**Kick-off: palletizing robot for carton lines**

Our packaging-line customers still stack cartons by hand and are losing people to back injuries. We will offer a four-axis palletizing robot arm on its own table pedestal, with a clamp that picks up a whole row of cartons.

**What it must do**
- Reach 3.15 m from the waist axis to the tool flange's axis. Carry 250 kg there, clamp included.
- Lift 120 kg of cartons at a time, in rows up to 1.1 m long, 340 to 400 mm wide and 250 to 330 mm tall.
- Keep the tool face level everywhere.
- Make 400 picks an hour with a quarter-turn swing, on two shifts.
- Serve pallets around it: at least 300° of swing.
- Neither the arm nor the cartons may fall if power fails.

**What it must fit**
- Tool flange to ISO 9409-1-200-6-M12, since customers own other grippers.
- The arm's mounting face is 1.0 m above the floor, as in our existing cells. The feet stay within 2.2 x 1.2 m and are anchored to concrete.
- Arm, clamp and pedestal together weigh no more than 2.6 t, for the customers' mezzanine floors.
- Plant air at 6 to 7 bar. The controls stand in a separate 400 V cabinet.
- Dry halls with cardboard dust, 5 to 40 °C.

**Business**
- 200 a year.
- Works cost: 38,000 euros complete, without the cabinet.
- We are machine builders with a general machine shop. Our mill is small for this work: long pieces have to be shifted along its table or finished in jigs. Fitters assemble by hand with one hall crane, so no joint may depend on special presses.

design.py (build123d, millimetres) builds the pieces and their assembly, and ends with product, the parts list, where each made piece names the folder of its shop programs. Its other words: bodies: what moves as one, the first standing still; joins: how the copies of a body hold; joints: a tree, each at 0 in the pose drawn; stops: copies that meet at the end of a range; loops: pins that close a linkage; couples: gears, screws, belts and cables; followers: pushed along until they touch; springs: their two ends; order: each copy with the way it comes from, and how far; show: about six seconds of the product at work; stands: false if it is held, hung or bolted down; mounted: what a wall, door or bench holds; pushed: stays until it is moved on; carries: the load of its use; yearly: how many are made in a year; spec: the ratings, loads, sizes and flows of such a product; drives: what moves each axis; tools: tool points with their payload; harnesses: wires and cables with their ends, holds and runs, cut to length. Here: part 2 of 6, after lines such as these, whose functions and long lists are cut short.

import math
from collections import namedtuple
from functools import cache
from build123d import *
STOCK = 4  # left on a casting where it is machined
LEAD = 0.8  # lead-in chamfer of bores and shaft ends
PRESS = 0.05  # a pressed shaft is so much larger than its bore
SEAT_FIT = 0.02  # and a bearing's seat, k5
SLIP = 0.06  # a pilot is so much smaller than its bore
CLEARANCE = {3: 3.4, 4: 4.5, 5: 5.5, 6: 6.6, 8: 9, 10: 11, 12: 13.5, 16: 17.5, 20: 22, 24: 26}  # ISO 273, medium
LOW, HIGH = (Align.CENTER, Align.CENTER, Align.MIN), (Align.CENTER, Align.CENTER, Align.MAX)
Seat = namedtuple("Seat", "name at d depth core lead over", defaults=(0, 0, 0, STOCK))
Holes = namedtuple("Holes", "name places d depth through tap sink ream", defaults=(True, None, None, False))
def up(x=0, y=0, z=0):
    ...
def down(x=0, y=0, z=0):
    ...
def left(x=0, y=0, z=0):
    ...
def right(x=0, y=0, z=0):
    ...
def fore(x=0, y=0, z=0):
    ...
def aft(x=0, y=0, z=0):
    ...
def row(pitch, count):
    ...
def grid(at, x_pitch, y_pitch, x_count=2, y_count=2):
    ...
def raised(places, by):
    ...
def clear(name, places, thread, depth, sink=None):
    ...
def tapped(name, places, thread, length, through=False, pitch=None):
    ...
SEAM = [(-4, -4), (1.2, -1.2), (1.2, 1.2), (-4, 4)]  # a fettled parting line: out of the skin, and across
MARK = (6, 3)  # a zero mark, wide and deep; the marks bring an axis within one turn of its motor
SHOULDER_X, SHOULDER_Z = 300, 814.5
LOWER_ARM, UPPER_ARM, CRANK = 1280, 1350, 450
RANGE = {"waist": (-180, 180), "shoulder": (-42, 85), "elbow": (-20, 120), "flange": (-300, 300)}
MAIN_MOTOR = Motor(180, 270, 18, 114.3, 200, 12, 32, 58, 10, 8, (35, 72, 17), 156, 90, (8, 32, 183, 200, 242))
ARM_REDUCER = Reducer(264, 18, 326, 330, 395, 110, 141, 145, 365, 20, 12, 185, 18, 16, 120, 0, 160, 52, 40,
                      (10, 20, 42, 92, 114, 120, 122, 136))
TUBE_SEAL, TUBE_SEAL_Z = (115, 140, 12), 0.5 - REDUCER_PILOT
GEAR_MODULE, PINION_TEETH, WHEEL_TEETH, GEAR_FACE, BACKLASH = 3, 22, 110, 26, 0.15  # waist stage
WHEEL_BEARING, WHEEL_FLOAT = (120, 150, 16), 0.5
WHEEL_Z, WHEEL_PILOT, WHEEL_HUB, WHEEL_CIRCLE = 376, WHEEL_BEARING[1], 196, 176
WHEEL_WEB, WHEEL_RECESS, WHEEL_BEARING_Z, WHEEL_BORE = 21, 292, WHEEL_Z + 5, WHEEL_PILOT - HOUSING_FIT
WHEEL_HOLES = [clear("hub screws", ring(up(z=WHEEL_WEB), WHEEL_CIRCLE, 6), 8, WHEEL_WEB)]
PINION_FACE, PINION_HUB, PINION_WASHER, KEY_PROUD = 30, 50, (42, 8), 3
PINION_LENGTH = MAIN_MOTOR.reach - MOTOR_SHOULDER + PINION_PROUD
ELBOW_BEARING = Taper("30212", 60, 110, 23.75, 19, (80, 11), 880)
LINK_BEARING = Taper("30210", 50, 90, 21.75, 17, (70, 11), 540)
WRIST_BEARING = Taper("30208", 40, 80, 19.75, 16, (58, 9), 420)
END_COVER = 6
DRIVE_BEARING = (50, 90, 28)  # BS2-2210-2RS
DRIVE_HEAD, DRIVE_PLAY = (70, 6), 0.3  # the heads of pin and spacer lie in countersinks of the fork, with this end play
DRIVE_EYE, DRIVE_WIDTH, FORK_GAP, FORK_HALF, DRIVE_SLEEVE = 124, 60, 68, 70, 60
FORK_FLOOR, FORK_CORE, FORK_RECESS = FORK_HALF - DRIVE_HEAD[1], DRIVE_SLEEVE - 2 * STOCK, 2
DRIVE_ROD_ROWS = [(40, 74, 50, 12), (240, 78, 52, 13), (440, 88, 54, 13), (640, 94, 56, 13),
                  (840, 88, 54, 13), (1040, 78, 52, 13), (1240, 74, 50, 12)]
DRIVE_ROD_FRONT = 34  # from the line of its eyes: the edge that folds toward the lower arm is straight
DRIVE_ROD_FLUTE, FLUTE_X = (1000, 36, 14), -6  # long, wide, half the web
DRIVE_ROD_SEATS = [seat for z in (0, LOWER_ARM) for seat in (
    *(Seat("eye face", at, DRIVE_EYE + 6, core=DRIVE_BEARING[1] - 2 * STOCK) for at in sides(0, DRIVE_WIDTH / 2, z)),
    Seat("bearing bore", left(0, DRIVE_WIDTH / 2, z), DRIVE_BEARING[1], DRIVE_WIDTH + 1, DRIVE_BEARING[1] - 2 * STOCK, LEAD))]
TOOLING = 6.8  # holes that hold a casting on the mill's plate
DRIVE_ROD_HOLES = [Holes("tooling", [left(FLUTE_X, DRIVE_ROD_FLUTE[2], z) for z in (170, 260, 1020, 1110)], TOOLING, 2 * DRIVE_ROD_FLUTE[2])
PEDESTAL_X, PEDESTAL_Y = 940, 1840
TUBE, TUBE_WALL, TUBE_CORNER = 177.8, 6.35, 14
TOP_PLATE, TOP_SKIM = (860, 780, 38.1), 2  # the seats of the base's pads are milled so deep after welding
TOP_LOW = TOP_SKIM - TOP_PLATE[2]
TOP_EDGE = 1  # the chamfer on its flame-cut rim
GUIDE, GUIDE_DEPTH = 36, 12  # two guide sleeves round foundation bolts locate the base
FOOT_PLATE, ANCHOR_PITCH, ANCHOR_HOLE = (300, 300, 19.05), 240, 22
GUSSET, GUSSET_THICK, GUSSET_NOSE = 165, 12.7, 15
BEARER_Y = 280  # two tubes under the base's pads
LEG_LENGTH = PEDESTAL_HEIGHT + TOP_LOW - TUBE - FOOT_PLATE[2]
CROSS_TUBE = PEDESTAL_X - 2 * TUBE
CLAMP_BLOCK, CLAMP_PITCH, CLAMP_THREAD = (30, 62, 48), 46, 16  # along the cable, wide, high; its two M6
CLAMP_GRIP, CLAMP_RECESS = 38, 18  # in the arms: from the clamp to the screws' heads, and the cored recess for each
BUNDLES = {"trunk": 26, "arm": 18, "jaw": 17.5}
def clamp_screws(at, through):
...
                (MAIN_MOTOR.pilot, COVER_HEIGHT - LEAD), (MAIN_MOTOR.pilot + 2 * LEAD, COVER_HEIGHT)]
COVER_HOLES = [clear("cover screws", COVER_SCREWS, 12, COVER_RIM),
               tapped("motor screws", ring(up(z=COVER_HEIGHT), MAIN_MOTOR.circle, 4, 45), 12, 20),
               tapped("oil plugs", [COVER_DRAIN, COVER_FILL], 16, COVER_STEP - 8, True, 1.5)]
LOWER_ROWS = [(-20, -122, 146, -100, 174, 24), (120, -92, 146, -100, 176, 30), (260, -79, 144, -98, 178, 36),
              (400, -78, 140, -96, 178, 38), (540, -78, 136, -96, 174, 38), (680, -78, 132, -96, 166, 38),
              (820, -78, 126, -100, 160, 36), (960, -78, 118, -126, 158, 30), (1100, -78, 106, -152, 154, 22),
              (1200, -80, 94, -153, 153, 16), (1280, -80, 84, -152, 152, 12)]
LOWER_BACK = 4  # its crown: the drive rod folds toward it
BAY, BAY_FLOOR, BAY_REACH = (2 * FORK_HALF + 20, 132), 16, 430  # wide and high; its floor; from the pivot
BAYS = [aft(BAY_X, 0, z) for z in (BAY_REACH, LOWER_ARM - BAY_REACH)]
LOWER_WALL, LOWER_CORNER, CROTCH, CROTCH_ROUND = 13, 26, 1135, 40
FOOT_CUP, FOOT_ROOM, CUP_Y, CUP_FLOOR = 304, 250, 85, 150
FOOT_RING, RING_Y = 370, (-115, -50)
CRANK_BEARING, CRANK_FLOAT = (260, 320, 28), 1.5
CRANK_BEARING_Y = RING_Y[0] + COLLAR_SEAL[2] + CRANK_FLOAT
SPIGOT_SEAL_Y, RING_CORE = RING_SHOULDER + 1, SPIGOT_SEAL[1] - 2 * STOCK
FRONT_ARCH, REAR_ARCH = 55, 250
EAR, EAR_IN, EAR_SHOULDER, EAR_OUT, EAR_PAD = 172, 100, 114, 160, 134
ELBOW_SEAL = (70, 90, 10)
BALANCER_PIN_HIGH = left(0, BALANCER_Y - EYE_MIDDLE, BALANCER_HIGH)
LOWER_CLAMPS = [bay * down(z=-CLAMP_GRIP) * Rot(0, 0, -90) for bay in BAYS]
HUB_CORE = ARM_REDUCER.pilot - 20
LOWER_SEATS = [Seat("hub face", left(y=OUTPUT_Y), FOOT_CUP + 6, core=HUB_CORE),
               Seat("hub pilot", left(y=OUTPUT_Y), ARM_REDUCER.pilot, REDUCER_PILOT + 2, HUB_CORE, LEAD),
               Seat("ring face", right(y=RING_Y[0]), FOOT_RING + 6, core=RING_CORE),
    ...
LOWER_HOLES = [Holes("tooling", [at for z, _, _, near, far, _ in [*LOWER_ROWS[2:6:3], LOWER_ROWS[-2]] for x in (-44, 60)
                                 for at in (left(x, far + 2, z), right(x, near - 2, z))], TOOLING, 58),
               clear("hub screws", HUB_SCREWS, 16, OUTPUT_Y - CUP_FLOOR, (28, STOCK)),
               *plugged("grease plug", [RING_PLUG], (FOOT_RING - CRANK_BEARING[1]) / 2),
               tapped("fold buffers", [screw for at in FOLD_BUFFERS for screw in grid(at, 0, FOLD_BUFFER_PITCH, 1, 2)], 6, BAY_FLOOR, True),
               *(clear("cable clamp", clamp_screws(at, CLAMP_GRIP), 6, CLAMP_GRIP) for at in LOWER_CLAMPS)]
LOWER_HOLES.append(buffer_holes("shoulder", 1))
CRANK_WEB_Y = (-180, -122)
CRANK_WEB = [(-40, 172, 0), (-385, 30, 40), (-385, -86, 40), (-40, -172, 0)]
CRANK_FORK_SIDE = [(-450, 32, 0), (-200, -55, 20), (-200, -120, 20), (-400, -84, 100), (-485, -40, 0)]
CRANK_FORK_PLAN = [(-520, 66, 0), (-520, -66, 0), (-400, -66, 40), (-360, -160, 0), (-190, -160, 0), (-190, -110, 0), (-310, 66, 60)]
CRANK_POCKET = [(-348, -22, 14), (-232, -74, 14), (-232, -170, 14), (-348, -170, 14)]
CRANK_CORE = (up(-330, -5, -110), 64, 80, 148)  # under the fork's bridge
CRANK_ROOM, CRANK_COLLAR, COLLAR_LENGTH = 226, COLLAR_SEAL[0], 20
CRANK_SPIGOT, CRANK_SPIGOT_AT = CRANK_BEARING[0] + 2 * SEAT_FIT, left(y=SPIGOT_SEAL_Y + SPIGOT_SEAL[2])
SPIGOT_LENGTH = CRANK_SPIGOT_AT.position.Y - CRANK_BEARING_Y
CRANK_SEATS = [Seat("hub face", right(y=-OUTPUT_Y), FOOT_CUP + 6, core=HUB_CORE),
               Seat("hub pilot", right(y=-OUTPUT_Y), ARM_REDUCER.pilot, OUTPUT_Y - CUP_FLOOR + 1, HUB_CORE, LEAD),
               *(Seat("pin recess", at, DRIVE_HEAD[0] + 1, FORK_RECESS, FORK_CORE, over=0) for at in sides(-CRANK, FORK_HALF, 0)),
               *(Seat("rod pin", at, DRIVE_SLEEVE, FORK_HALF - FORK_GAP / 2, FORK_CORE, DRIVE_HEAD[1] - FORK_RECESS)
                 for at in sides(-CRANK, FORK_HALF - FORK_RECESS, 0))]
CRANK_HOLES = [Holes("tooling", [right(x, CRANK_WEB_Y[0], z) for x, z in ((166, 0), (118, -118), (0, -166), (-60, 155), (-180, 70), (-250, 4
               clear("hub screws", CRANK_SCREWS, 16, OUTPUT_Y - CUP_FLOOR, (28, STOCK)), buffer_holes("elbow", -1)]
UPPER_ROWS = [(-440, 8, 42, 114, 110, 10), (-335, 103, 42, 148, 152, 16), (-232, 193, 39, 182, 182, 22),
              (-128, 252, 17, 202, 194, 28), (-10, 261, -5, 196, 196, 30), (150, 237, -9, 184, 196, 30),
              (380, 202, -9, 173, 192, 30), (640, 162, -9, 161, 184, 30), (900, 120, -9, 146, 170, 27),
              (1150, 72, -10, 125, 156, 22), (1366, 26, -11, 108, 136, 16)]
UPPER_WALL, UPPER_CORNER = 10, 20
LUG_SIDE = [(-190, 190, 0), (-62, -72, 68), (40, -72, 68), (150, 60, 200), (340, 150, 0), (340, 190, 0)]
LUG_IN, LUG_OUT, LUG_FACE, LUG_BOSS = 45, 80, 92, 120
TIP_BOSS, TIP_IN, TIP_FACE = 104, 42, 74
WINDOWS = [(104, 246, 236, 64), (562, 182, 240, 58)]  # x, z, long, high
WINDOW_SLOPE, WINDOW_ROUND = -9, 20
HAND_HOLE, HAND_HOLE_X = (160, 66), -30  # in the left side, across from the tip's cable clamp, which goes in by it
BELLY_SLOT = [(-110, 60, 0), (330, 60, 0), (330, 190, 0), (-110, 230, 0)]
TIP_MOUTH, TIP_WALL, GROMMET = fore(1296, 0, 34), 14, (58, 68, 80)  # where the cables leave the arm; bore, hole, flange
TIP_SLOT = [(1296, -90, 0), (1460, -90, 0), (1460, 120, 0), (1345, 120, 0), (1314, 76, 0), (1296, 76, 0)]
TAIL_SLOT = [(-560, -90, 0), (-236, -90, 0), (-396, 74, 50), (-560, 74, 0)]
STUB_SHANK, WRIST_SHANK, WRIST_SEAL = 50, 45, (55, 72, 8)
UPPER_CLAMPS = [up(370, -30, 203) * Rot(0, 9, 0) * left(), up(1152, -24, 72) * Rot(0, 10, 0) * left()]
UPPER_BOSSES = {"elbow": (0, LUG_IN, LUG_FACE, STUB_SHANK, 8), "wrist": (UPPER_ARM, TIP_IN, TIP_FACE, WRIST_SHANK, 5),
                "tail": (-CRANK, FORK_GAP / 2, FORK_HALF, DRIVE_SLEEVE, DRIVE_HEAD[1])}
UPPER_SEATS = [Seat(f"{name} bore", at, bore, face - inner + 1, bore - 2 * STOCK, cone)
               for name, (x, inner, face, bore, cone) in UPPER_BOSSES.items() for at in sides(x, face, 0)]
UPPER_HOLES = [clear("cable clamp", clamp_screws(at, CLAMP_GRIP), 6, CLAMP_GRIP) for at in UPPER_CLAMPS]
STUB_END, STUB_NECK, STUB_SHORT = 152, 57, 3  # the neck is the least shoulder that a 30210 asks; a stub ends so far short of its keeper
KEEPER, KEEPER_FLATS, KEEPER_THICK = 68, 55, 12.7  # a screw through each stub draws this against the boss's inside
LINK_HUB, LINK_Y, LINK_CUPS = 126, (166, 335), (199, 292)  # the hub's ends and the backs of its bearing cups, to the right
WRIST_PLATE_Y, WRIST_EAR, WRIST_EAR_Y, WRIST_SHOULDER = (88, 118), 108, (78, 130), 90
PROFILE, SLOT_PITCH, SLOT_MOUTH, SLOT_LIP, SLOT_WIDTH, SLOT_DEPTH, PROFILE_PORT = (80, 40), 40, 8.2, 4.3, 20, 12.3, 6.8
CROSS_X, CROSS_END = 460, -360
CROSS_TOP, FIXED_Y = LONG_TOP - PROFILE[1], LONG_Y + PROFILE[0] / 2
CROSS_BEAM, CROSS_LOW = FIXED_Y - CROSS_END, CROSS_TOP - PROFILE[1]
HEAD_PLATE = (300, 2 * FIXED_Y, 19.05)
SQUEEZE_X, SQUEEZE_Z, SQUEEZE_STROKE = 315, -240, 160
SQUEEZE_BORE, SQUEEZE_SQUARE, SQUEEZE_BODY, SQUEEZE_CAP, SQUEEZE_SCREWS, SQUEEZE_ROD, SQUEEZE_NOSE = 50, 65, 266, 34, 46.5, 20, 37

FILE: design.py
# Two switches in the front cylinder's top slots tell that the jaw is open, and that it has stopped on a row of cartons
SQUEEZE_SLOT, SLOT_SWITCH, CARTON_STROKE = (28, 26), (5, 30, 7), 120  # the slots' floor and pitch; wide, long, high; the jaw's way to the cartons
SLOT_SWITCHES = [right(side * SQUEEZE_SLOT[1] / 2, -SQUEEZE_SLOT[0], (SQUEEZE_BODY + SQUEEZE_STROKE) / 2 - stroke) * Rot(0, 0, 90 + 90 * side)
                 for side, stroke in ((1, 0), (-1, CARTON_STROKE))]

# Two collars on each rod let it float in the jaw, so that the rails alone guide it
ROD_THREAD, ROD_FLANGE, ROD_NECK, ROD_HOLE, ROD_PLAY = 32, (42, 4), 22, 30, 0.7

JAW_THICK, JAW_TOP, JAW_LOW, JAW_EAR_TOP, JAW_ROWS, JAW_PERFORATION = 12.7, -241, -636, -200, (-358, -466), 36
JAW_IN = FIXED_Y - SQUEEZE_BODY - SQUEEZE_NOSE - SQUEEZE_STROKE - ROD_FLANGE[1]
JAW_OUT = JAW_IN - JAW_THICK
JAW_NOTCH = (42, 14)  # for each hanger
PAD, PAD_Z = (1240, 214, 3), -491  # the rubber facing inside the jaw
RIB, RIB_LENGTH, TIE_LENGTH, TIE_Z, TIE_POST = (25.4, 9.525), 1170, 720, -210, (13, 60)
RIB_Z, TIE_POST_X = TIE_Z - TIE_POST[1] - RIB[1], [side * x for side in (-1, 1) for x in (175, 230)]
RIB_SCREW_X, TIE_SCREW_X = row(280, 5), [side * SQUEEZE_X + x for side in (-1, 1) for x in row(44, 2)]
RAIL, RAIL_X, RAIL_Y, RAIL_PITCH, RAIL_SINK = (340, 20, 17.5), CROSS_X + SLOT_PITCH / 2, -80, 60, 8.5  # size 20
CARRIAGE, CARRIAGE_SCREWS, CARRIAGE_Y = (77.5, 44, 30), (36, 32), (-201, -121)  # two on each rail take the jaw's moment
# Every grip at 7 bar bends each saddle with 290 N m: 23 MPa in its legs and 35 in its root, half of what lasts without end
SADDLE, SADDLE_WALL, SADDLE_ROOT, SADDLE_LENGTH = (180, 100), 25, 12, 120
SADDLE_SECTION = [(0, 0, 0), (0, -SADDLE[1], 0), (SADDLE_WALL, -SADDLE[1], 0), (SADDLE_WALL, -SADDLE_WALL, SADDLE_ROOT), (SADDLE[0], -SADDLE_WALL, 0), (SADDLE[0], 0, 0)]
SADDLE_TOP = CROSS_LOW - CARRIAGE[2]
SADDLE_SCREWS = [(x, z) for x in row(70, 2) for z in (-258, -297, -318)]
SADDLE_HOLES = [clear("carriage screws", [at for y in CARRIAGE_Y for at in grid(up(0, y - JAW_IN), *CARRIAGE_SCREWS[::-1])], 5, SADDLE_WALL),
                tapped("plate screws", [right(x, 0, z - SADDLE_TOP) for x, z in SADDLE_SCREWS], 8, 15)]

# Swung in, the fingers' upper sides lie 14 below their parked tips; the clamp takes a row with its underside between the two
FINGERS, FINGER_PITCH, FINGER, FINGER_OUT, FINGER_DROP, FINGER_BEND, FINGER_SWING = 14, 86, 12.7, 80, 60, 20, 90
SHAFT, SHAFT_Y, SHAFT_Z, SHAFT_BUSH = 25.4, JAW_IN - 20, -656, (25.5, 32)  # swung in, the fingers lie below the fixed plate's edge
FINGER_X = row(FINGER_PITCH, FINGERS)
HANGER_X = [k * FINGER_PITCH for k in (-6, -2, 2, 6)]
LEVER_X = [k * FINGER_PITCH for k in (-4, 4)]
HANGER_WIDTH, HANGER_BACK, HANGER_SCREW_Z = 38.1, JAW_OUT - SHAFT_Y, (48, 88)
HANGER_SIDE = [(21, -22, 20), (21, 12, 10), (HANGER_BACK, 28, 8), (HANGER_BACK, 110, 2), (-29, 110, 4), (-29, 68, 4), (-14, 68, 8), (-14, 26, 8),
               (-22, 14, 14), (-22, -22, 20)]
HANGER_HOLES = [tapped("plate screws", [fore(HANGER_BACK, z, HANGER_WIDTH / 2) for z in HANGER_SCREW_Z], 6, 14)]
LEVER_REACH, LEVER_THICK, LEVER_HUB, LEVER_TIP, LEVER_PIN, LEVER_DOWEL = 36.5, 9.53, 40, 22, 10, 4
LEVER_ANGLE = 135  # from the left, upward
TRUNNION_Y, TRUNNION_Z, TRUNNION_PIN, TRUNNION_WIDTH = -348, -506, 12, 52
SWING_BORE, SWING_BARREL, SWING_BODY, SWING_CAP, SWING_ROD, SWING_STROKE, CLEVIS = 40, 44, 200, 30, 12, 50, 60
# A switch on the rear cylinder tells that the fingers are out, one on the front cylinder that they are in; the shaft ties the two
BAND, BAND_SWITCH, SWING_PISTON = (0.5, 8), (9, 8, 28), -SWING_STROKE - 70  # thick and wide; high, wide, long; the piston's middle
TRUNNION_PATH, TRUNNION_HEIGHT = [(48, 0), (0, 0), (0, JAW_OUT - TRUNNION_Y + 16)], 56
TRUNNION_SCREWS = grid(up(34), 0, 26, 1, 2)
TRUNNION_PLACES = [right(x, JAW_OUT, TRUNNION_Z) * Rot(0, 0, turn) * up(TRUNNION_WIDTH / 2 + 0.3) for x in LEVER_X for turn in (0, 180)]
SENSOR_AT, SENSOR = (0, -545), (18, 50)
HEAD_CLAMP, JAW_CLAMP = up(62, -152, HEAD_PLATE[2]) * Rot(0, 0, 45), right(0, -JAW_THICK, -335) * Rot(0, 0, 90)  # they hold the jaw's hoses
JAW_SINKS = [clear("hose clamp", clamp_screws(JAW_CLAMP, JAW_THICK), 6, JAW_THICK, (11, 7)),
             clear("rib screws", [left(x, 0, RIB_Z) for x in RIB_SCREW_X] + [left(x, 0, TIE_Z) for x in TIE_SCREW_X], 5, JAW_THICK, (10, 6)),
             clear("hanger screws", [left(x, 0, SHAFT_Z + z) for x in HANGER_X for z in HANGER_SCREW_Z], 6, JAW_THICK, (11, 7))]
JAW_HOLES = [*JAW_SINKS,
             clear("saddle screws", [left(side * RAIL_X + x, 0, z) for side in (-1, 1) for x, z in SADDLE_SCREWS], 8, JAW_THICK),
             tapped("trunnion screws", [up(y=-JAW_IN) * at * screw for at in TRUNNION_PLACES for screw in TRUNNION_SCREWS], 6, JAW_THICK, True),
             tapped("carton sensor", [left(SENSOR_AT[0], 0, SENSOR_AT[1])], SENSOR[0], JAW_THICK, True, 1)]

VALVE_BOX, VALVE_BOX_SHEET, VALVE_BOX_AT = (200, 244, 74), 1.52, up(528, 0, CROSS_TOP)
TRAY = (VALVE_BOX[0] - 6, VALVE_BOX[1] - 6, 3.04)
TRAY_SCREWS = grid(up(CROSS_X - SLOT_PITCH / 2 - VALVE_BOX_AT.position.X), 0, 200, 1, 2)
TERMINAL, TERMINAL_X = (120, 214, VALVE_BOX[2] - VALVE_BOX_SHEET - TRAY[2]), 26  # valve terminal
TERMINAL_SCREWS, LID_SCREWS = grid(up(TERMINAL_X + 10), 70, 160), grid(up(TERMINAL_X - 30), 0, 60, 1, 2)
OUTLETS = [aft(TERMINAL_X - TERMINAL[0] / 2, y, 18) for y in row(20, 9)]  # eight hoses and the sensor's socket
SWITCH_INPUTS = dict(zip(("SWUNG OUT", "SWUNG IN", "GRIPPED", "OPEN"), (aft(TERMINAL_X - TERMINAL[0] / 2, y, 46) for y in row(50, 4))))
INLET_AT, INLET = up(56, 80), (34, 34)  # the conduit's coupling: across, high


# ================================================================ shared features

def outline(corners):
    """A face through corners (x, y, radius)."""
    runs = []
    for before, (x, y, radius), after in zip([corners[-1], *corners], corners, [*corners[1:], corners[0]]):
        corner = Vector(x, y)
        back, on = (Vector(*before[:2]) - corner).normalized(), (Vector(*after[:2]) - corner).normalized()
        half = math.radians(back.get_angle(on)) / 2
        crown = corner + (back + on).normalized() * (radius / math.sin(half) - radius) if radius else None
        runs.append((corner + back * radius / math.tan(half), crown, corner + on * radius / math.tan(half)))
    edges = []
    for (start, crown, end), following in zip(runs, [*runs[1:], runs[0]]):
        if crown is not None:
            edges.append(Edge.make_three_point_arc(start, crown, end))
        edges.append(Edge.make_line(end, following[0]))
    face = Face(Wire(edges))
    return face if face.normal_at().Z > 0 else -face


def slab(corners, y0, y1, edge=0):
    """A side view (x, z, radius) drawn out from y0 to y1, with its rims rounded."""
    with BuildPart() as part:
        with BuildSketch(Plane.XZ.offset(-max(y0, y1))):
            add(outline(corners))
        extrude(amount=abs(y1 - y0))
        if edge:
            fillet(part.faces().filter_by(Axis.Y).edges(), edge)
    return part.part


def barrel(x, z, d, y0, y1, edge=0):
    """A boss across the robot from y0 to y1."""
    with BuildPart() as part:
        with Locations(left(x, min(y0, y1), z)):
            Cylinder(d / 2, abs(y1 - y0), align=LOW)
        if edge:
            fillet(part.edges().filter_by(GeomType.CIRCLE), edge)
    return part.part


def block(at, length, width, height, edge=0):
    with BuildPart() as part:
        with Locations(at):
            Box(length, width, height)
        if edge:
            fillet(part.edges(), edge)
    return part.part


def spun(corners):
    """Half a section (radius, z, corner radius) turned about z."""
    with BuildPart() as part:
        with BuildSketch(Plane.XZ):
            add(outline(corners))
        revolve(axis=Axis.Z)
    return part.part


def turned(outside, inside=None):
    """A round piece from its outside and its bore, each (diameter, z) from the bottom up."""
    inside = inside or [(0, outside[0][1]), (0, outside[-1][1])]
    return spun([(d / 2, z, 0) for d, z in [*outside, *inside[::-1]]])


def sleeve(bore, d, z0, z1):
    return turned([(d, z0), (d, z1)], [(bore, z0), (bore, z1)])


def eased(d, z0, z1, lead=LEAD):
    """One diameter with a lead-in at both ends; a bore takes a negative lead."""
    return [(d - 2 * lead, z0), (d, z0 + abs(lead)), (d, z1 - abs(lead)), (d - 2 * lead, z1)]


def ridged(depth, width, ridge, corner, back=None):
    """An arm's section: two flat sides, and a rounded ridge along the front and the back."""
    return [(side * x, side * y, radius) for side, rise in ((1, ridge), (-1, back or ridge))
            for x, y, radius in ((depth / 2 - rise, -width / 2, corner), (depth / 2, 0, width / 2), (depth / 2 - rise, width / 2, corner))]


def skin(sections):
    """A smooth body through sections (plane, corners)."""
    with BuildPart() as part:
        for plane, corners in sections:
            with BuildSketch(plane):
                add(outline(corners))
        loft()
    return part.part


def seam(sections, side):
    """The line that the mould's joint leaves along the front (1) or the back (-1) of a lofted link."""
    crests = [max(side * corner.X for corner in (box.min, box.max)) for box in (outline(corners).bounding_box() for _, corners in sections)]
    return skin([(plane, [(side * (crest + x), y, 0) for x, y in SEAM]) for (plane, _), crest in zip(sections, crests)])


def angle_bracket(path, width, sheet):
    """A strip bent once, at an inner radius of 1.5 sheets; path is its outside, in x and z."""
    (toe, _), (heel, _), (_, top) = path
    return slab([(toe, 0, 0), (toe, sheet, 0), (heel + sheet, sheet, 1.5 * sheet), (heel + sheet, top, 0), (heel, top, 0), (heel, 0, 2.5 * sheet)],
                -width / 2, width / 2)


def machine(cuts):
    """Cuts seats and holes into the part that is being built."""
    tools = []
    for cut in cuts:
        if isinstance(cut, Seat):
            mouth = [(cut.d, -cut.lead), (cut.d + 2 * cut.lead, 0), (cut.d + 2 * cut.lead, cut.over + 0.5)] if cut.lead else [(cut.d, cut.over + 0.5)]
            places, tool = [cut.at], turned([(cut.d, -cut.depth), *mouth])
        else:
            depth = cut.depth + cut.through
            steps = [(cut.tap[0] if cut.tap and cut.through else cut.d, depth)]
            steps += [(cut.tap[0], cut.tap[2])] if cut.tap and not cut.through else []
            steps += [cut.sink] if cut.sink else []
            ends = [-deep for _, deep in steps[1:]] + [0.5]
            places, tool = cut.places, turned([point for (d, deep), end in zip(steps, ends) for point in ((d, -deep), (d, end))])
        tools += [at * tool.solid() for at in places]
    add(tools, mode=Mode.SUBTRACT)


def drilled(blank, cuts):
    with BuildPart() as part:
        add(blank)
        machine(cuts)
    return part.part


def oval(at, width, height):
    """A slot's shape round a cable clamp's two screws."""
    with BuildPart() as part:
        with BuildSketch(Plane(at)):
            SlotCenterToCenter(CLAMP_PITCH, width, rotation=90)
        extrude(amount=height)
    return part.part


def clamp_pad(at, reach):
    return oval(at, CLAMP_BLOCK[0] + 2, -reach)


def zero_mark(at, length):
    """A rib along x, or taken away a notch."""
    return block(at, length, MARK[0], 2 * MARK[1])


def pierce(places, thread):
    """Clearance holes in the sketch that is being drawn."""
    with Locations(*[(at.position.X, at.position.Y) for at in places]):
        Circle(CLEARANCE[thread] / 2, mode=Mode.SUBTRACT)


def gear_outline(teeth):
    """Involute teeth of 20 degrees, the first on +x."""
    pitch = GEAR_MODULE * teeth / 2
    base, root, tip = pitch * math.cos(math.radians(20)), pitch - 1.25 * GEAR_MODULE, pitch + GEAR_MODULE

    def flank(radius, side, tooth):
        roll, at_pitch = math.acos(min(base / radius, 1)), math.radians(20)
        half = (math.pi * GEAR_MODULE / 2 - BACKLASH) / (2 * pitch) + math.tan(at_pitch) - at_pitch - math.tan(roll) + roll
        turn = 2 * math.pi * tooth / teeth + side * half
        return Vector(radius * math.cos(turn), radius * math.sin(turn))

    start, edges = max(base, root), []
    for k in range(teeth):
        for side in (-1, 1):
            edges.append(Edge.make_three_point_arc(*(flank(r, side, k) for r in (start, pitch, tip))))
            if root < base:
                edges.append(Edge.make_line(flank(root, side, k), flank(base, side, k)))
        edges += [Edge.make_line(flank(tip, -1, k), flank(tip, 1, k)), Edge.make_line(flank(root, 1, k), flank(root, -1, k + 1))]
    face = Face(Wire(edges))
    return face if face.normal_at().Z > 0 else -face


# ================================================================ pedestal

def box_tube(length, mitred=False):
    with BuildPart() as tube:
        with BuildSketch(Plane.YZ):
            RectangleRounded(TUBE, TUBE, TUBE_CORNER)
            RectangleRounded(TUBE - 2 * TUBE_WALL, TUBE - 2 * TUBE_WALL, TUBE_CORNER - TUBE_WALL, mode=Mode.SUBTRACT)
        extrude(amount=length / 2, both=True)
        if mitred:
            for end in (-1, 1):
                split(bisect_by=Plane((end * (length - TUBE) / 2, 0, 0), z_dir=(-end, 1, 0)))
    return tube.part


@cache
def make_front_tube():
    return box_tube(PEDESTAL_Y, mitred=True)


@cache
def make_side_tube():
    return box_tube(PEDESTAL_X, mitred=True)


@cache
def make_cross_tube():
    return box_tube(CROSS_TUBE)


@cache
def make_leg():
    return box_tube(LEG_LENGTH)


@cache
def make_foot_plate():
    with BuildPart() as plate:
        with BuildSketch():
            RectangleRounded(*FOOT_PLATE[:2], 20)
            with GridLocations(ANCHOR_PITCH, ANCHOR_PITCH, 2, 2):
                Circle(ANCHOR_HOLE / 2, mode=Mode.SUBTRACT)
        extrude(amount=FOOT_PLATE[2])
    return plate.part


@cache
def make_gusset():
    with BuildPart() as plate:
        with BuildSketch():
            Polygon((GUSSET_NOSE, 0), (GUSSET, 0), (GUSSET, GUSSET_NOSE), (GUSSET_NOSE, GUSSET), (0, GUSSET), (0, GUSSET_NOSE), align=None)
        extrude(amount=GUSSET_THICK)
    return plate.part


TOP_PLATE_HOLES = [Holes("tooling", grid(up(z=TOP_PLATE[2]), 130, 2 * BEARER_Y, 3, 2), TOOLING, TOP_PLATE[2]),
                   tapped("foundation bolts", raised(BASE_BOLTS, TOP_PLATE[2]), 24, TOP_PLATE[2], True)]
TOP_PLATE_SEATS = [*(Seat("pad seat", at, BASE_PAD + 10, over=TOP_SKIM) for at in raised(BASE_BOLTS, -TOP_LOW)),
                   *(Seat("guide sleeve", at, GUIDE, GUIDE_DEPTH, TOP_PLATE_HOLES[1].d, LEAD) for at in raised(GUIDES, -TOP_LOW))]
GUIDE_OUTLINES = ([(GUIDE - 2 * LEAD, -GUIDE_DEPTH), (GUIDE + PRESS, 1 - GUIDE_DEPTH), (GUIDE + PRESS, -1), (GUIDE - SLIP, 0),
                   (GUIDE - SLIP, GUIDE_DEPTH - 4), (GUIDE - 3, GUIDE_DEPTH)], eased(CLEARANCE[24], -GUIDE_DEPTH, GUIDE_DEPTH, -0.5))


def make_top_plate():
    with BuildPart() as plate:
        with BuildSketch():
            RectangleRounded(*TOP_PLATE[:2], 60)
        extrude(amount=TOP_PLATE[2])
        chamfer(plate.edges().group_by(Axis.Z)[-1], TOP_EDGE)
        machine(TOP_PLATE_SEATS + TOP_PLATE_HOLES)
    return plate.part


@cache
def make_guide_sleeve():
    return turned(*GUIDE_OUTLINES)


# ================================================================ base

def base_casting():
    length, height = BOX_FRONT - BOX_REAR, BOX_TOP - BASE_GAP
    box_at = up(BOX_X, 0, BASE_GAP + height / 2)
    with BuildPart() as base:
        with BuildSketch(Plane.XY.offset(BASE_GAP)):
            add(outline(BASE_PLAN))
        extrude(amount=BASE_FOOT - BASE_GAP)
        fillet(base.edges().group_by(Axis.Z)[-1], 8)
        with BuildSketch():
            add(outline(BASE_PLAN))
            offset(amount=-BOX_WALL)
        extrude(amount=BASE_FOOT - BASE_WALL - 2, mode=Mode.SUBTRACT)
        add(block(up(BASE_CIRCLE / 2), BASE_FOOT, SKIRT_RELIEF[0], 2 * (BASE_GAP + SKIRT_RELIEF[1]), 8), mode=Mode.SUBTRACT)
        add(spun(BASE_CONE))
        for corner in BASE_CORNERS:
            add(block(Rot(0, 0, corner) * BOLT_RECESS_AT, *BOLT_RECESS, 14), mode=Mode.SUBTRACT)
        with Locations(*raised(BASE_PADS, STOCK)):
            Cylinder(BASE_PAD / 2, BASE_FOOT - BASE_GAP, align=HIGH)
        with Locations(*raised(BASE_BOLTS, 2 * BASE_GAP)):  # a rib from each pad to the vault
            Box(BASE_FOOT, BASE_WALL, BASE_FOOT - BASE_WALL, align=(Align.MAX, Align.CENTER, Align.MIN))
        add(block(box_at, length, BOX_WIDTH, height, 10))
        add(block(up(-330, 0, TUNNEL_TOP - 20), 250, TUNNEL_WIDTH + 2 * BOX_WALL, 40 + 2 * BOX_WALL, 20))
        for side in (-1, 1):
            add(slab(LIFTING_EAR, side * (BOX_WIDTH / 2 - 2), side * (BOX_WIDTH / 2 - 24), 4))
        long, thick, top = STOP_LUG
        add(block(Rot(0, 0, STOP_ANGLE + 180) * up(STOP_RADIUS - 16, 0, (top + BASE_FOOT - 10) / 2), long, thick, top - BASE_FOOT + 10, 4))
        add(block(GAUGE_PAD_AT, *GAUGE_PAD, 10))
        add(zero_mark(GAUGE_PAD_AT * up(GAUGE_PAD[0] / 2, 0, GAUGE_PAD[2] / 2), GAUGE_PAD[0]), mode=Mode.SUBTRACT)
        add(spun(BASE_VAULT), mode=Mode.SUBTRACT)
        Cylinder(BASE_THROAT / 2, 2 * BASE_TOP, align=LOW, mode=Mode.SUBTRACT)
        add(block(box_at, length - 2 * BOX_WALL, BOX_WIDTH - 2 * BOX_WALL, height - 2 * BOX_WALL, 4), mode=Mode.SUBTRACT)
        add(block(up(-320, 0, TUNNEL_Z), 340, TUNNEL_WIDTH, TUNNEL_HEIGHT, TUNNEL_CORNER), mode=Mode.SUBTRACT)
        for at, opening in ((HATCH_AT, HATCH), (PANEL_AT, PANEL)):
            with BuildSketch(Plane(at)):
                RectangleRounded(*opening, 14)
            extrude(amount=-BOX_WALL - 1, mode=Mode.SUBTRACT)
    return base.part


def make_base():
    with BuildPart() as base:
        add(base_casting())
        machine(BASE_SEATS + BASE_HOLES)
    return base.part


def lid(opening, screws, thick, gasket=False):
    with BuildPart() as plate:
        with BuildSketch():
            RectangleRounded(opening[0] + 2 * COVER_LAP, opening[1] + 2 * COVER_LAP, 12)
            pierce(screws, 6)
            if gasket:
                RectangleRounded(*opening, 14, mode=Mode.SUBTRACT)
        extrude(amount=thick)
    return plate.part


def make_hatch_cover():
    return lid(HATCH, HATCH_SCREWS, COVER_SHEET)


def make_hatch_gasket():
    return lid(HATCH, HATCH_SCREWS, GASKET, gasket=True)


def make_panel_gasket():
    return lid(PANEL, PANEL_SCREWS, GASKET, gasket=True)


def make_tunnel_seal():
    with BuildPart() as seal:
        with BuildSketch():
            RectangleRounded(TUNNEL_WIDTH + 2 * FOAM_OVER, TUNNEL_HEIGHT + 2 * FOAM_OVER, TUNNEL_CORNER + FOAM_OVER)
            with Locations((0, BOX_FLOOR + CLAMP_BLOCK[2] / 2 - TUNNEL_Z)):
                Circle(BUNDLES["trunk"] / 2, mode=Mode.SUBTRACT)
                Rectangle(FOAM_SLIT, TUNNEL_HEIGHT, align=(Align.CENTER, Align.MAX), mode=Mode.SUBTRACT)
        extrude(amount=FOAM)
    return seal.part


def make_connector_plate():
    with BuildPart() as plate:
        add(lid(PANEL, PANEL_SCREWS, COVER_SHEET))
        with BuildSketch():
            with Locations(POWER_AT):
                RectangleRounded(*POWER_CUTOUT, 2)
            with Locations(SIGNAL_AT, USER_AT):
                Circle(ROUND_SOCKET / 2 + 0.15)
            with Locations(AIR_AT):
                Circle(AIR_THREAD / 2 + 0.15)
            with Locations(*BUTTON_PLACES):
                Circle(BULKHEAD / 2 + 0.15)
            with Locations(*grid(POWER_AT, *POWER_SCREWS)):
                Circle(CLEARANCE[4] / 2)
            with Locations(PLATE_EARTH):
                Circle(CLEARANCE[6] / 2)
        extrude(amount=COVER_SHEET, mode=Mode.SUBTRACT)
    return plate.part


STOP_HOLES = [clear("frame screws", raised(STOP_SCREWS, STOP_SHEET), 10, STOP_SHEET), Holes("dowel", [up(z=STOP_SHEET)], STOP_DOWEL[0] + 0.5, STOP_SHEET)]
STOP_PIN_HOLES = [Holes("dowel", [up(z=STOP_BAR[1] / 2)], STOP_DOWEL[0] + 0.5, STOP_BAR[1])]


def make_stop_bracket():
    with BuildPart() as bracket:
        with BuildSketch():
            RectangleRounded(STOP_BOSS[0] - 8, STOP_BOSS[1] - 8, 8)
        extrude(amount=STOP_SHEET)
        machine(STOP_HOLES)
    return bracket.part


def make_stop_pin():
    with BuildPart() as bar:
        add(block(up(y=sum(STOP_ENDS) / 2), STOP_BAR[0], STOP_ENDS[1] - STOP_ENDS[0], STOP_BAR[1]))
        machine(STOP_PIN_HOLES)
    return bar.part


def bare_board():
    with BuildPart() as board:
        with BuildSketch():
            Rectangle(*BOARD)
            with GridLocations(*BOARD_HOLES, 2, 2):
                Circle(1.6, mode=Mode.SUBTRACT)
        extrude(amount=BOARD_THICK)
    return board.part


def make_measurement_board():
    return drilled(bare_board(), [Holes("pegs", [up(*CELL_AT, BOARD_THICK) * up(*peg) for peg in CELL_PEGS], CELL_PEG, BOARD_THICK)])


def make_brake_board():
    return bare_board()


# ================================================================ turning frame and waist gears

def cheek_hollow(side):
    with BuildPart() as room:
        with Locations(REDUCER_PLACES[side < 0]):
            add(spun([(d / 2, z, radius) for d, z, radius in CHEEK_HOLLOW]))
        if side > 0:  # solid under the balancer's lug
            split(bisect_by=Plane.XY.offset(SHOULDER_Z + ARM_REDUCER.flange / 2), keep=Keep.BOTTOM)
    return room.part


def cheek(corners, side):
    with BuildPart() as wall:
        add(slab(corners, side * CHEEK_IN, side * CHEEK_OUT))
        for y, radius in ((CHEEK_OUT, CHEEK_ROUND), (CHEEK_IN, 8)):
            rim = wall.edges().filter_by_position(Axis.Y, side * y - 1, side * y + 1)
            fillet(rim.filter_by(lambda edge: edge.center().Z > FRAME_LOW + 1), radius)
        add(slab(CHEEK_POCKET, side * (CHEEK_IN - 30), side * (CHEEK_OUT - CHEEK_SKIN), 15), mode=Mode.SUBTRACT)
        with BuildSketch(Plane(left(CABLE_HOLE[0], side * CHEEK_OUT, CABLE_HOLE[1]))):
            SlotOverall(*CABLE_HOLE[2:])
        extrude(amount=2 * CHEEK_SKIN, both=True, mode=Mode.SUBTRACT)
        wide, high, deep, height = CHEEK_DIMPLE
        add(block(fore(corners[2][0], side * (CHEEK_OUT - CHEEK_ROUND), height), wide, high, 2 * deep, 13), mode=Mode.SUBTRACT)
        seat, core = ARM_REDUCER.seat, ARM_REDUCER.case - 2 * STOCK
        recess, relief = ARM_REDUCER.flange - 6, ARM_REDUCER.case + 12
        with Locations(REDUCER_PLACES[side < 0]):
            add(turned([(relief, 0), (relief, seat - 34), (core, seat - 34), (core, seat + STOCK), (recess, seat + STOCK), (recess, 2 * seat)]),
                mode=Mode.SUBTRACT)
        add(cheek_hollow(side), mode=Mode.SUBTRACT)
    return wall.part


def frame_deck():
    """The rim round the waist reducer, and the apron behind it."""
    with BuildPart() as deck:
        with BuildSketch(Plane.XY.offset(RIM_LOW + 4)):
            add(outline(DECK_PLAN))
        extrude(amount=DECK_TOP - RIM_LOW - 4)
        fillet(deck.edges().group_by(Axis.Z)[-1], 10)
        with BuildSketch(Plane.XY.offset(RIM_LOW)):
            add(outline(DECK_PLAN))
            offset(amount=-DECK_WALL)
        extrude(amount=DECK_TOP - DECK_WALL - RIM_LOW, mode=Mode.SUBTRACT)
        add(spun([(0, RIM_LOW, 0), (RIM / 2, RIM_LOW, 3), (RIM / 2, FRAME_LOW - 8, 10), (RIM / 2 - 26, FRAME_LOW + 6, 10),
                  (RIM / 2 - 34, DECK_TOP - 2, 16), (0, DECK_TOP - 2, 0)]))
        for at in RIM_HOLES:
            add(block(at * up(0, 4, -10), 44, 76, 20, 4))
        for at in DECK_PADS:
            add(block(at * up(z=-DECK_PAD[2] / 2), *DECK_PAD, 5))
        add(zero_mark(fore(RIM / 2, 0, RIM_LOW + 20) * Rot(0, 0, 90), 30))
        add(block(STOP_FACE * up(z=-STOP_BOSS[2] / 2), *STOP_BOSS, 3))
        with BuildSketch(Plane(STOP_FLOOR)):
            for way in (-1, 1):
                Rectangle(STOP_BAR[0], 2 * STOP_BOSS[1], rotation=way * STOP_TILT)
        extrude(amount=STOP_BOSS[2], mode=Mode.SUBTRACT)
    return deck.part

def frame_casting():
    with BuildPart() as frame:
        with BuildSketch(Plane.XY.offset(FRAME_LOW)):
            add(outline(FLOOR_PLAN))
        extrude(amount=FRAME_FLOOR - FRAME_LOW)
        with BuildSketch(Plane.YZ.offset(FLOOR_WEB_X[0])):
            add(outline(FLOOR_WEB))
            mirror(about=Plane.YZ)
        extrude(amount=FLOOR_WEB_X[1] - FLOOR_WEB_X[0])
        add(cheek(RIGHT_CHEEK, -1))
        add(cheek(LEFT_CHEEK, 1))
        add(slab(HORN_POCKET, 30 - CHEEK_IN, 48 - CHEEK_OUT, 7), mode=Mode.SUBTRACT)
        add(block(up(270, 0, FRAME_LOW), 344, 2 * CHEEK_OUT - 70, 92, 20), mode=Mode.SUBTRACT)
        add(frame_deck())
        add(slab(BALANCER_ROOM, CHEEK_IN + LUG_THICK, 2 * CHEEK_OUT), mode=Mode.SUBTRACT)
        add(slab(BALANCER_LUG, CHEEK_IN + 1, CHEEK_IN + LUG_THICK + 1, 5))
        with Locations(*raised([REAR_PIN_LOW], STOCK)):
            Cone(PIN_BOSS / 2 + 6, PIN_BOSS / 2, 70, align=HIGH)
        with Locations(*raised([BALANCER_PIN_LOW], STOCK)):
            Cylinder(PIN_BOSS / 2, 30, align=HIGH)
        for axis, side in (("shoulder", 1), ("elbow", -1)):  # the ledges that the buffers meet, just past each end of the range
            for end, way in zip(RANGE[axis], (-1, 1)):
                with Locations(up(SHOULDER_X, 0, SHOULDER_Z) * Rot(0, LUG_ANGLE[axis] + end, 0)):
                    add(slab([(way * (LEDGE_FACE + x), z, r) for x, z, r in LEDGE], side * LEDGE_IN, side * (LEDGE_IN + LEDGE_WIDTH), 3))
            mark = up(SHOULDER_X, 0, SHOULDER_Z) * Rot(0, LUG_ANGLE[axis] - 90, 0) * left(BUFFER_RADIUS + BUFFER_LUG[1] / 2 + 20, side * CHEEK_IN)
            add(zero_mark(mark, 60), mode=Mode.SUBTRACT)
        with Locations(WAIST_MOTOR_AT * up(z=STOCK)):
            Cylinder(MOTOR_PAD / 2, 40, align=HIGH)
            Cylinder(PINION_ROOM / 2 + DECK_WALL, 100, align=HIGH)
            Cylinder(PINION_ROOM / 2, MAIN_MOTOR.reach + 28, align=HIGH, mode=Mode.SUBTRACT)
        with Locations(CENTRE_AT * up(z=STOCK)):
            Cylinder(CENTRE_COLLAR[0] / 2 + 7, 20, align=HIGH)
            Cylinder(CENTRE_TUBE / 2 - STOCK, 60, align=HIGH, mode=Mode.SUBTRACT)
        add(spun(GEAR_ROOM), mode=Mode.SUBTRACT)
    return frame.part


def make_frame():
    with BuildPart() as frame:
        add(frame_casting())
        machine(FRAME_SEATS + FRAME_HOLES)
    return frame.part


@cache
def make_gear_cover():
    with BuildPart() as cover:
        add(turned(COVER_OUTSIDE, COVER_INSIDE))
        machine(COVER_HOLES)
    return cover.part


CENTRE_SEAT = WHEEL_BEARING_Z - FRAME_FLOOR, WHEEL_BEARING_Z + WHEEL_BEARING[2] + WHEEL_FLOAT - FRAME_FLOOR
CENTRE_END = CENTRE_LOW - FRAME_FLOOR
CENTRE_OUTSIDE = [(TUBE_SEAL[0] - SEAL_LEAD[0], CENTRE_END), (TUBE_SEAL[0], CENTRE_END + SEAL_LEAD[1]), (TUBE_SEAL[0], CENTRE_END + SEAL_LAND),
                  (CENTRE_NECK, CENTRE_END + SEAL_LAND + 4), (CENTRE_NECK, CENTRE_SEAT[0]),
                  (WHEEL_BEARING[0] - SEAT_FIT, CENTRE_SEAT[0] + 1), (WHEEL_BEARING[0] - SEAT_FIT, CENTRE_SEAT[1]), (CENTRE_TUBE - 1, CENTRE_SEAT[1]),
                  (CENTRE_TUBE + 2 * PRESS, CENTRE_SEAT[1] + 2), (CENTRE_TUBE + 2 * PRESS, 0), (CENTRE_COLLAR[0], 0), (CENTRE_COLLAR[0], CENTRE_COLLAR[1] - 2),
                  (CENTRE_COLLAR[0] - 4, CENTRE_COLLAR[1])]
CENTRE_INSIDE = eased(CENTRE_BORE, CENTRE_END, CENTRE_COLLAR[1], -1)


def make_centre_tube():
    return turned(CENTRE_OUTSIDE, CENTRE_INSIDE)


def wheel_inside(bore):
    return [*eased(bore, 0, WHEEL_WEB, (bore - WHEEL_PILOT) / 2 - LEAD), (WHEEL_RECESS - 10, WHEEL_WEB), (WHEEL_RECESS, GEAR_FACE)]


def make_waist_wheel():
    with BuildPart() as wheel:
        with BuildSketch():
            add(gear_outline(WHEEL_TEETH))
        extrude(amount=GEAR_FACE)
        add(turned(wheel_inside(WHEEL_BORE)), mode=Mode.SUBTRACT)
        machine(WHEEL_HOLES)
    return wheel.part


def make_waist_pinion():
    with BuildPart() as pinion:
        with BuildSketch():
            add(gear_outline(PINION_TEETH))
        extrude(amount=PINION_FACE)
        Cylinder(PINION_HUB / 2, PINION_LENGTH, align=LOW)
        add(turned(eased(MAIN_MOTOR.shaft, 0, PINION_LENGTH, -LEAD / 2)), mode=Mode.SUBTRACT)
        with BuildSketch():
            Rectangle(MAIN_MOTOR.shaft / 2 + KEY_PROUD + 0.3, MAIN_MOTOR.key, align=(Align.MIN, Align.CENTER))  # DIN 6885
        extrude(amount=PINION_LENGTH, mode=Mode.SUBTRACT)
    return pinion.part


# ================================================================ lower arm, crank and drive rod

def lower_arm_sections(wall=0):
    rows = LOWER_ROWS[:-1] if wall else LOWER_ROWS
    return [(Plane(((rear + front) / 2, (near + far) / 2, z - bool(wall))),
             ridged(front - rear - 2 * wall, far - near - 2 * wall, ridge, LOWER_CORNER - wall, LOWER_BACK))
            for z, rear, front, near, far, ridge in rows]


def buffer_lug(axis, side):
    at = Rot(0, LUG_ANGLE[axis], 0) * up(0, side * (CHEEK_IN - 45), BUFFER_RADIUS)
    with BuildPart() as lug:
        add(block(at, BUFFER_LUG[0], 84, BUFFER_LUG[1], 4))
        add(zero_mark(at * up(0, side * 22, BUFFER_LUG[1] / 2) * Rot(0, 0, 90), 30))
    return lug.part


def lower_arm_core():
    """The hollow, less the walls of the bays; their floors run right across it."""
    wide, high = BAY
    with BuildPart() as core:
        add(skin(lower_arm_sections(LOWER_WALL)))
        for bay in BAYS:
            add(block(bay * up(z=-BAY_FLOOR / 2), 3 * wide, high + LOWER_WALL, BAY_FLOOR, 4), mode=Mode.SUBTRACT)
            add(block(bay * up(wide / 2 - LOWER_WALL, 0, high / 2 - LOWER_WALL), 2 * wide, high + 2 * LOWER_WALL, high, 12), mode=Mode.SUBTRACT)
    return core.part


def lower_arm_casting():
    with BuildPart() as arm:
        add(skin(lower_arm_sections()))
        add(seam(lower_arm_sections(), 1))
        add(barrel(0, 0, FOOT_RING - 20, CUP_Y, LEDGE_IN - 4, 14))
        add(barrel(0, 0, FOOT_CUP, CUP_FLOOR, OUTPUT_Y + STOCK, 4))
        add(lower_arm_core(), mode=Mode.SUBTRACT)
        for bay in BAYS:
            add(block(bay * up(z=BAY[1] / 2), *BAY, BAY[1], 8), mode=Mode.SUBTRACT)
        for top, way in ((FRONT_ARCH, 1), (REAR_ARCH, -1)):
            with BuildSketch(Plane.YZ):
                add(outline([(RING_Y[1] + 2, -60, 0), (CUP_Y - 2, -60, 0), (CUP_Y - 2, top, 50), (RING_Y[1] + 2, top, 70)]))
            extrude(amount=way * FOOT_RING, mode=Mode.SUBTRACT)
        add(barrel(0, 0, FOOT_CUP - 10, CUP_FLOOR, OUTPUT_Y))
        add(barrel(0, 0, FOOT_RING, RING_Y[0] - STOCK, RING_Y[1], 4))
        add(barrel(0, 0, FOOT_ROOM, RING_Y[0], CUP_FLOOR, 8), mode=Mode.SUBTRACT)
        add(barrel(0, 0, RING_CORE, 2 * RING_Y[0], RING_Y[1] + STOCK), mode=Mode.SUBTRACT)
        add(barrel(0, 0, HUB_CORE, 0, 2 * OUTPUT_Y), mode=Mode.SUBTRACT)
        add(buffer_lug("shoulder", 1))
        for side in (-1, 1):  # the fork
            add(slab([(-73, CROTCH - 10, 0), (79, CROTCH - 10, 0), (68, LOWER_ARM, 0), (-68, LOWER_ARM, 0)], side * (EAR_IN - 5), side * (EAR_OUT - 17)))
            add(barrel(0, LOWER_ARM, EAR, side * (EAR_IN - 20), side * (EAR_OUT - 5), 12))
            add(barrel(0, LOWER_ARM, EAR_PAD, side * EAR_SHOULDER, side * (EAR_OUT + STOCK)))
        with BuildSketch(Plane.YZ):
            add(outline([(-EAR_IN, CROTCH, CROTCH_ROUND), (EAR_IN, CROTCH, CROTCH_ROUND), (EAR_IN, 2 * LOWER_ARM, 0), (-EAR_IN, 2 * LOWER_ARM, 0)]))
        extrude(amount=EAR, both=True, mode=Mode.SUBTRACT)
        add(barrel(0, LOWER_ARM, ELBOW_SEAL[1] - 2 * STOCK, -2 * EAR_OUT, 2 * EAR_OUT), mode=Mode.SUBTRACT)
        with Locations(BALANCER_PIN_HIGH * up(z=STOCK)):
            Cone(PIN_BOSS / 2 + 4, PIN_BOSS / 2, 130, align=HIGH)
        for at in LOWER_CLAMPS:
            add(clamp_pad(at, CLAMP_GRIP - BAY_FLOOR / 2))
    return arm.part


def make_lower_arm():
    with BuildPart() as arm:
        add(lower_arm_casting())
        machine(LOWER_SEATS + LOWER_HOLES)
    return arm.part


def crank_casting():
    with BuildPart() as crank:
        add(slab(CRANK_FORK_SIDE, -200, FORK_HALF - 4, 8))
        with BuildSketch():
            add(outline([(x, y + 10 * (y > 0), r) for x, y, r in CRANK_FORK_PLAN]))
        extrude(amount=FOOT_RING, both=True, mode=Mode.INTERSECT)
        add(barrel(-CRANK, 0, DRIVE_EYE, -FORK_HALF, FORK_HALF, 8))
        add(slab([(-560, -110, 0), (-400, -110, 0), (-372, -24, 30), (-200, 40, 0), (-200, 110, 0), (-560, 110, 0)], -FORK_GAP / 2, FORK_GAP / 2),
            mode=Mode.SUBTRACT)
        add(slab(CRANK_POCKET, CRANK_WEB_Y[1] - 20, 8 - FORK_HALF, 10), mode=Mode.SUBTRACT)
        add(block(*CRANK_CORE, 10), mode=Mode.SUBTRACT)
        add(slab(CRANK_WEB, CRANK_WEB_Y[0], CRANK_WEB_Y[1] - 2, 10))
        add(barrel(0, 0, FOOT_RING, *CRANK_WEB_Y, 8))
        add(barrel(0, 0, FOOT_CUP, -OUTPUT_Y - STOCK, -CUP_FLOOR))
        add(barrel(0, 0, CRANK_COLLAR + 2 * STOCK, -CUP_FLOOR, CRANK_BEARING_Y + STOCK))
        add(barrel(0, 0, CRANK_BEARING[0] + 2 * STOCK, -CUP_FLOOR, CRANK_SPIGOT_AT.position.Y))
        add(buffer_lug("elbow", -1))
        add(barrel(0, 0, CRANK_ROOM, -CUP_FLOOR, 0, 5), mode=Mode.SUBTRACT)
        add(barrel(0, 0, HUB_CORE, -2 * OUTPUT_Y, 0), mode=Mode.SUBTRACT)
        add(barrel(-CRANK, 0, FORK_CORE, -2 * FORK_HALF, 2 * FORK_HALF), mode=Mode.SUBTRACT)
    return crank.part


def make_crank():
    spigot, shoulder, root = CRANK_SPIGOT, -SPIGOT_LENGTH, -SPIGOT_LENGTH - COLLAR_LENGTH
    with BuildPart() as crank:
        add(crank_casting())
        with Locations(CRANK_SPIGOT_AT):
            add(turned([(CRANK_COLLAR + 3 * STOCK, root), (CRANK_COLLAR + 3 * STOCK, 0)],
                       [(CRANK_COLLAR, root), (CRANK_COLLAR, shoulder - LEAD), (CRANK_COLLAR - 2 * LEAD, shoulder),
                        (spigot, shoulder), (spigot, -LEAD), (spigot - 2 * LEAD, 0)]), mode=Mode.SUBTRACT)
        machine(CRANK_SEATS + CRANK_HOLES)
    return crank.part


def drive_rod_casting():
    long, wide, web = DRIVE_ROD_FLUTE
    with BuildPart() as rod:
        add(skin([(Plane((DRIVE_ROD_FRONT - depth / 2, 0, z)), ridged(depth, width, 4, corner)) for z, depth, width, corner in DRIVE_ROD_ROWS]))
        for side in (-1, 1):
            add(block(up(FLUTE_X, side * (web + wide / 2), LOWER_ARM / 2), wide, wide, long, 10), mode=Mode.SUBTRACT)
        for z in (0, LOWER_ARM):
            add(barrel(0, z, DRIVE_EYE, -DRIVE_WIDTH / 2 - STOCK, DRIVE_WIDTH / 2 + STOCK, 7))
            add(barrel(0, z, DRIVE_BEARING[1] - 2 * STOCK, -DRIVE_WIDTH, DRIVE_WIDTH), mode=Mode.SUBTRACT)
    return rod.part


def make_drive_rod():
    with BuildPart() as rod:
        add(drive_rod_casting())
        machine(DRIVE_ROD_SEATS + DRIVE_ROD_HOLES)
    return rod.part


def countersunk_head(play):
    d = DRIVE_HEAD[0]
    return [(d, FORK_FLOOR + play + (d - DRIVE_SLEEVE) / 2), (d, FORK_HALF - 0.3), (d - 0.6, FORK_HALF)]


# The pin goes in through one ear and the spacer, a cap over its end, through the other; one screw clamps the bearing between them.
DRIVE_FITS = DRIVE_SLEEVE + PRESS, DRIVE_BEARING[0] + SEAT_FIT, DRIVE_BEARING[0] - SEAT_FIT
DRIVE_SEAT, DRIVE_PIN_END = DRIVE_BEARING[2] / 2, FORK_HALF - 12
DRIVE_PIN_OUTSIDE = [*((d, -z) for d, z in countersunk_head(0)[::-1]), (DRIVE_FITS[0], -FORK_FLOOR), (DRIVE_FITS[0], -DRIVE_SEAT - 2),
                     (DRIVE_SLEEVE - 3, -DRIVE_SEAT), (DRIVE_FITS[1], -DRIVE_SEAT), (DRIVE_FITS[1], DRIVE_SEAT - 1), (DRIVE_FITS[2], DRIVE_SEAT - 1),
                     (DRIVE_FITS[2], DRIVE_PIN_END - 5), (DRIVE_BEARING[0] - 5, DRIVE_PIN_END)]
DRIVE_PIN_HOLES = [tapped("end screw", [up(z=DRIVE_PIN_END)], 12, 22)]
SPACER = ([(DRIVE_SLEEVE - 3, DRIVE_SEAT), (DRIVE_SLEEVE - SEAT_FIT, DRIVE_SEAT + 2), (DRIVE_SLEEVE - SEAT_FIT, FORK_FLOOR + DRIVE_PLAY),
           *countersunk_head(DRIVE_PLAY)],
          [(DRIVE_BEARING[0] + 1, DRIVE_SEAT), (DRIVE_BEARING[0], DRIVE_SEAT + 0.5), (DRIVE_BEARING[0], DRIVE_PIN_END + 1), (0, DRIVE_PIN_END + 1), (0, FORK_HALF)])
SPACER_HOLES = [clear("end screw", [up(z=FORK_HALF)], 12, FORK_HALF - DRIVE_PIN_END)]
RETAINER_LENGTH = (DRIVE_WIDTH - DRIVE_BEARING[2]) / 2
RETAINER = eased(DRIVE_BEARING[1] + 2 * PRESS, 0, RETAINER_LENGTH), [(80, 0), (80, 3), (DRIVE_SLEEVE + 1, 3), (DRIVE_SLEEVE + 1, RETAINER_LENGTH)]


@cache
def make_drive_pin():
    return drilled(turned(DRIVE_PIN_OUTSIDE), DRIVE_PIN_HOLES)


@cache
def make_bearing_spacer():
    return drilled(turned(*SPACER), SPACER_HOLES)


@cache
def make_bearing_retainer():
    return turned(*RETAINER)


# ================================================================ upper arm, link and levelling rods

def upper_arm_sections(wall=0):
    return [(Plane(up(x, 0, z) * Rot(0, 90 - slope, 0)), ridged(depth - 2 * wall, width - 2 * wall, ridge, UPPER_CORNER - wall))
            for x, z, slope, depth, width, ridge in UPPER_ROWS]


def upper_arm_skin(wall=0):
    with BuildPart() as body:
        add(skin(upper_arm_sections(wall)))
        if wall:
            split(bisect_by=Plane(TIP_MOUTH).offset(-TIP_WALL), keep=Keep.BOTTOM)
            split(bisect_by=Plane(up(-CRANK) * Rot(0, 90 - UPPER_ROWS[0][2], 0)).offset(3 * wall))
    return body.part


def upper_arm_casting():
    with BuildPart() as arm:
        add(upper_arm_skin())
        add(seam(upper_arm_sections(), -1))
        for side in (-1, 1):
            add(slab(LUG_SIDE, side * LUG_IN, side * LUG_OUT, 8))
            add(barrel(0, 0, LUG_BOSS, side * (LUG_IN + 10), side * LUG_FACE, 4))
        add(upper_arm_skin(UPPER_WALL), mode=Mode.SUBTRACT)
        add(slab(BELLY_SLOT, 2 - LUG_IN, LUG_IN - 2, 20), mode=Mode.SUBTRACT)
        with BuildSketch(Plane.XZ):
            for x, z, long, high in WINDOWS:
                with Locations((x, z)):
                    RectangleRounded(long, high, WINDOW_ROUND, rotation=WINDOW_SLOPE)
        extrude(amount=EAR_IN, both=True, mode=Mode.SUBTRACT)
        with BuildSketch(Plane(UPPER_CLAMPS[1] * up(HAND_HOLE_X))):
            RectangleRounded(*HAND_HOLE, WINDOW_ROUND)
        extrude(amount=2 * TIP_FACE, mode=Mode.SUBTRACT)
        add(barrel(UPPER_ARM, 0, TIP_BOSS, -TIP_FACE, TIP_FACE, 4))
        add(slab(TIP_SLOT, -TIP_IN, TIP_IN), mode=Mode.SUBTRACT)
        with Locations(TIP_MOUTH):
            Cylinder(GROMMET[1] / 2, TIP_WALL + 2, align=HIGH, mode=Mode.SUBTRACT)
        add(barrel(-CRANK, 0, DRIVE_EYE, -FORK_HALF, FORK_HALF, 5))
        add(slab(TAIL_SLOT, -FORK_GAP / 2, FORK_GAP / 2), mode=Mode.SUBTRACT)
        for x, *_, bore, _ in UPPER_BOSSES.values():
            add(barrel(x, 0, bore - 2 * STOCK, -EAR_OUT, EAR_OUT), mode=Mode.SUBTRACT)
        for at in UPPER_CLAMPS:
            side = min(UPPER_ROWS, key=lambda near: abs(near[0] - at.position.X))[4] / 2 - abs(at.position.Y)
            add(clamp_pad(at, side - 6))
            add([head * Solid.make_cylinder(CLAMP_RECESS / 2, CLAMP_GRIP) for head in clamp_screws(at, CLAMP_GRIP)], mode=Mode.SUBTRACT)
            add(oval(at * down(z=5 - side), CLAMP_RECESS + 5, CLAMP_RECESS), mode=Mode.SUBTRACT)
    return arm.part


def make_upper_arm():
    with BuildPart() as arm:
        add(upper_arm_casting())
        machine(UPPER_SEATS + UPPER_HOLES)
    return arm.part


def journal(bearing, start, thread, end):
    """A bearing's seat, and the thread for its lock nut."""
    return [(bearing.bore + SEAT_FIT, start), (bearing.bore + SEAT_FIT, thread - 1), (bearing.bore, thread), (bearing.bore, end - 1.5), (bearing.bore - 3, end)]


def stub_root(boss, collar):
    """The pressed shank, and the cone from it to the collar."""
    _, inner, face, shank, cone = UPPER_BOSSES[boss]
    end = inner + STUB_SHORT
    return [(shank - 2 * LEAD, end), (shank + PRESS, end + 1.5), (shank + PRESS, face - cone), (collar, face - cone + (collar - shank) / 2)]


# The stubs lie along z, measured from the arm's middle. Threads for the lock nuts: diameter, pitch, from the free end, to.
ELBOW_THREAD = (ELBOW_BEARING.bore, 2, STUB_END, EAR_SHOULDER + ELBOW_BEARING.width - 3)
LINK_THREAD = (LINK_BEARING.bore, 1.5, LINK_Y[1] - END_COVER - 2, LINK_CUPS[1] + LINK_BEARING.width - 3)
WRIST_THREAD = (WRIST_BEARING.bore, 1.5, WRIST_EAR_Y[1] - END_COVER - 2, WRIST_SHOULDER + WRIST_BEARING.width - 3)
LINK_SHOULDER = LINK_CUPS[0] - LINK_BEARING.width
ELBOW_STUB = [*stub_root("elbow", ELBOW_SEAL[0]), (ELBOW_SEAL[0], EAR_SHOULDER - 2),
              *journal(ELBOW_BEARING, EAR_SHOULDER, ELBOW_THREAD[3], STUB_END)]
LINK_STUB = [*ELBOW_STUB, (STUB_NECK, LINK_SHOULDER),
             *journal(LINK_BEARING, LINK_SHOULDER, LINK_THREAD[3], LINK_THREAD[2])]
WRIST_STUB = [*stub_root("wrist", WRIST_SEAL[0]), (WRIST_SEAL[0], WRIST_SHOULDER - 3),
              *journal(WRIST_BEARING, WRIST_SHOULDER - 1, WRIST_THREAD[3], WRIST_THREAD[2])]
STUB_SCREWS = {"elbow": 110, "link": 280, "wrist": 80}  # M12


def stub_holes(outside, screw):
    """The screw's head sinks until its tip is flush with the keeper."""
    root, end = outside[0][1], outside[-1][1]
    return [clear("retaining screw", [up(z=end)], 12, end - root, (20, end - (root - STUB_SHORT - KEEPER_THICK + STUB_SCREWS[screw])))]


ELBOW_STUB_HOLES, WRIST_STUB_HOLES = stub_holes(ELBOW_STUB, "elbow"), stub_holes(WRIST_STUB, "wrist")
LINK_RELIEF = Holes("relief", [down(z=LINK_STUB[0][1])], 17.5, 165, False)  # drilled from both ends
LINK_STUB_HOLES = [LINK_RELIEF, *(holes._replace(depth=holes.depth - LINK_RELIEF.depth) for holes in stub_holes(LINK_STUB, "link"))]


def make_elbow_stub():
    return drilled(turned(ELBOW_STUB), ELBOW_STUB_HOLES)


def make_link_stub():
    return drilled(turned(LINK_STUB), LINK_STUB_HOLES)


@cache
def make_wrist_stub():
    return drilled(turned(WRIST_STUB), WRIST_STUB_HOLES)
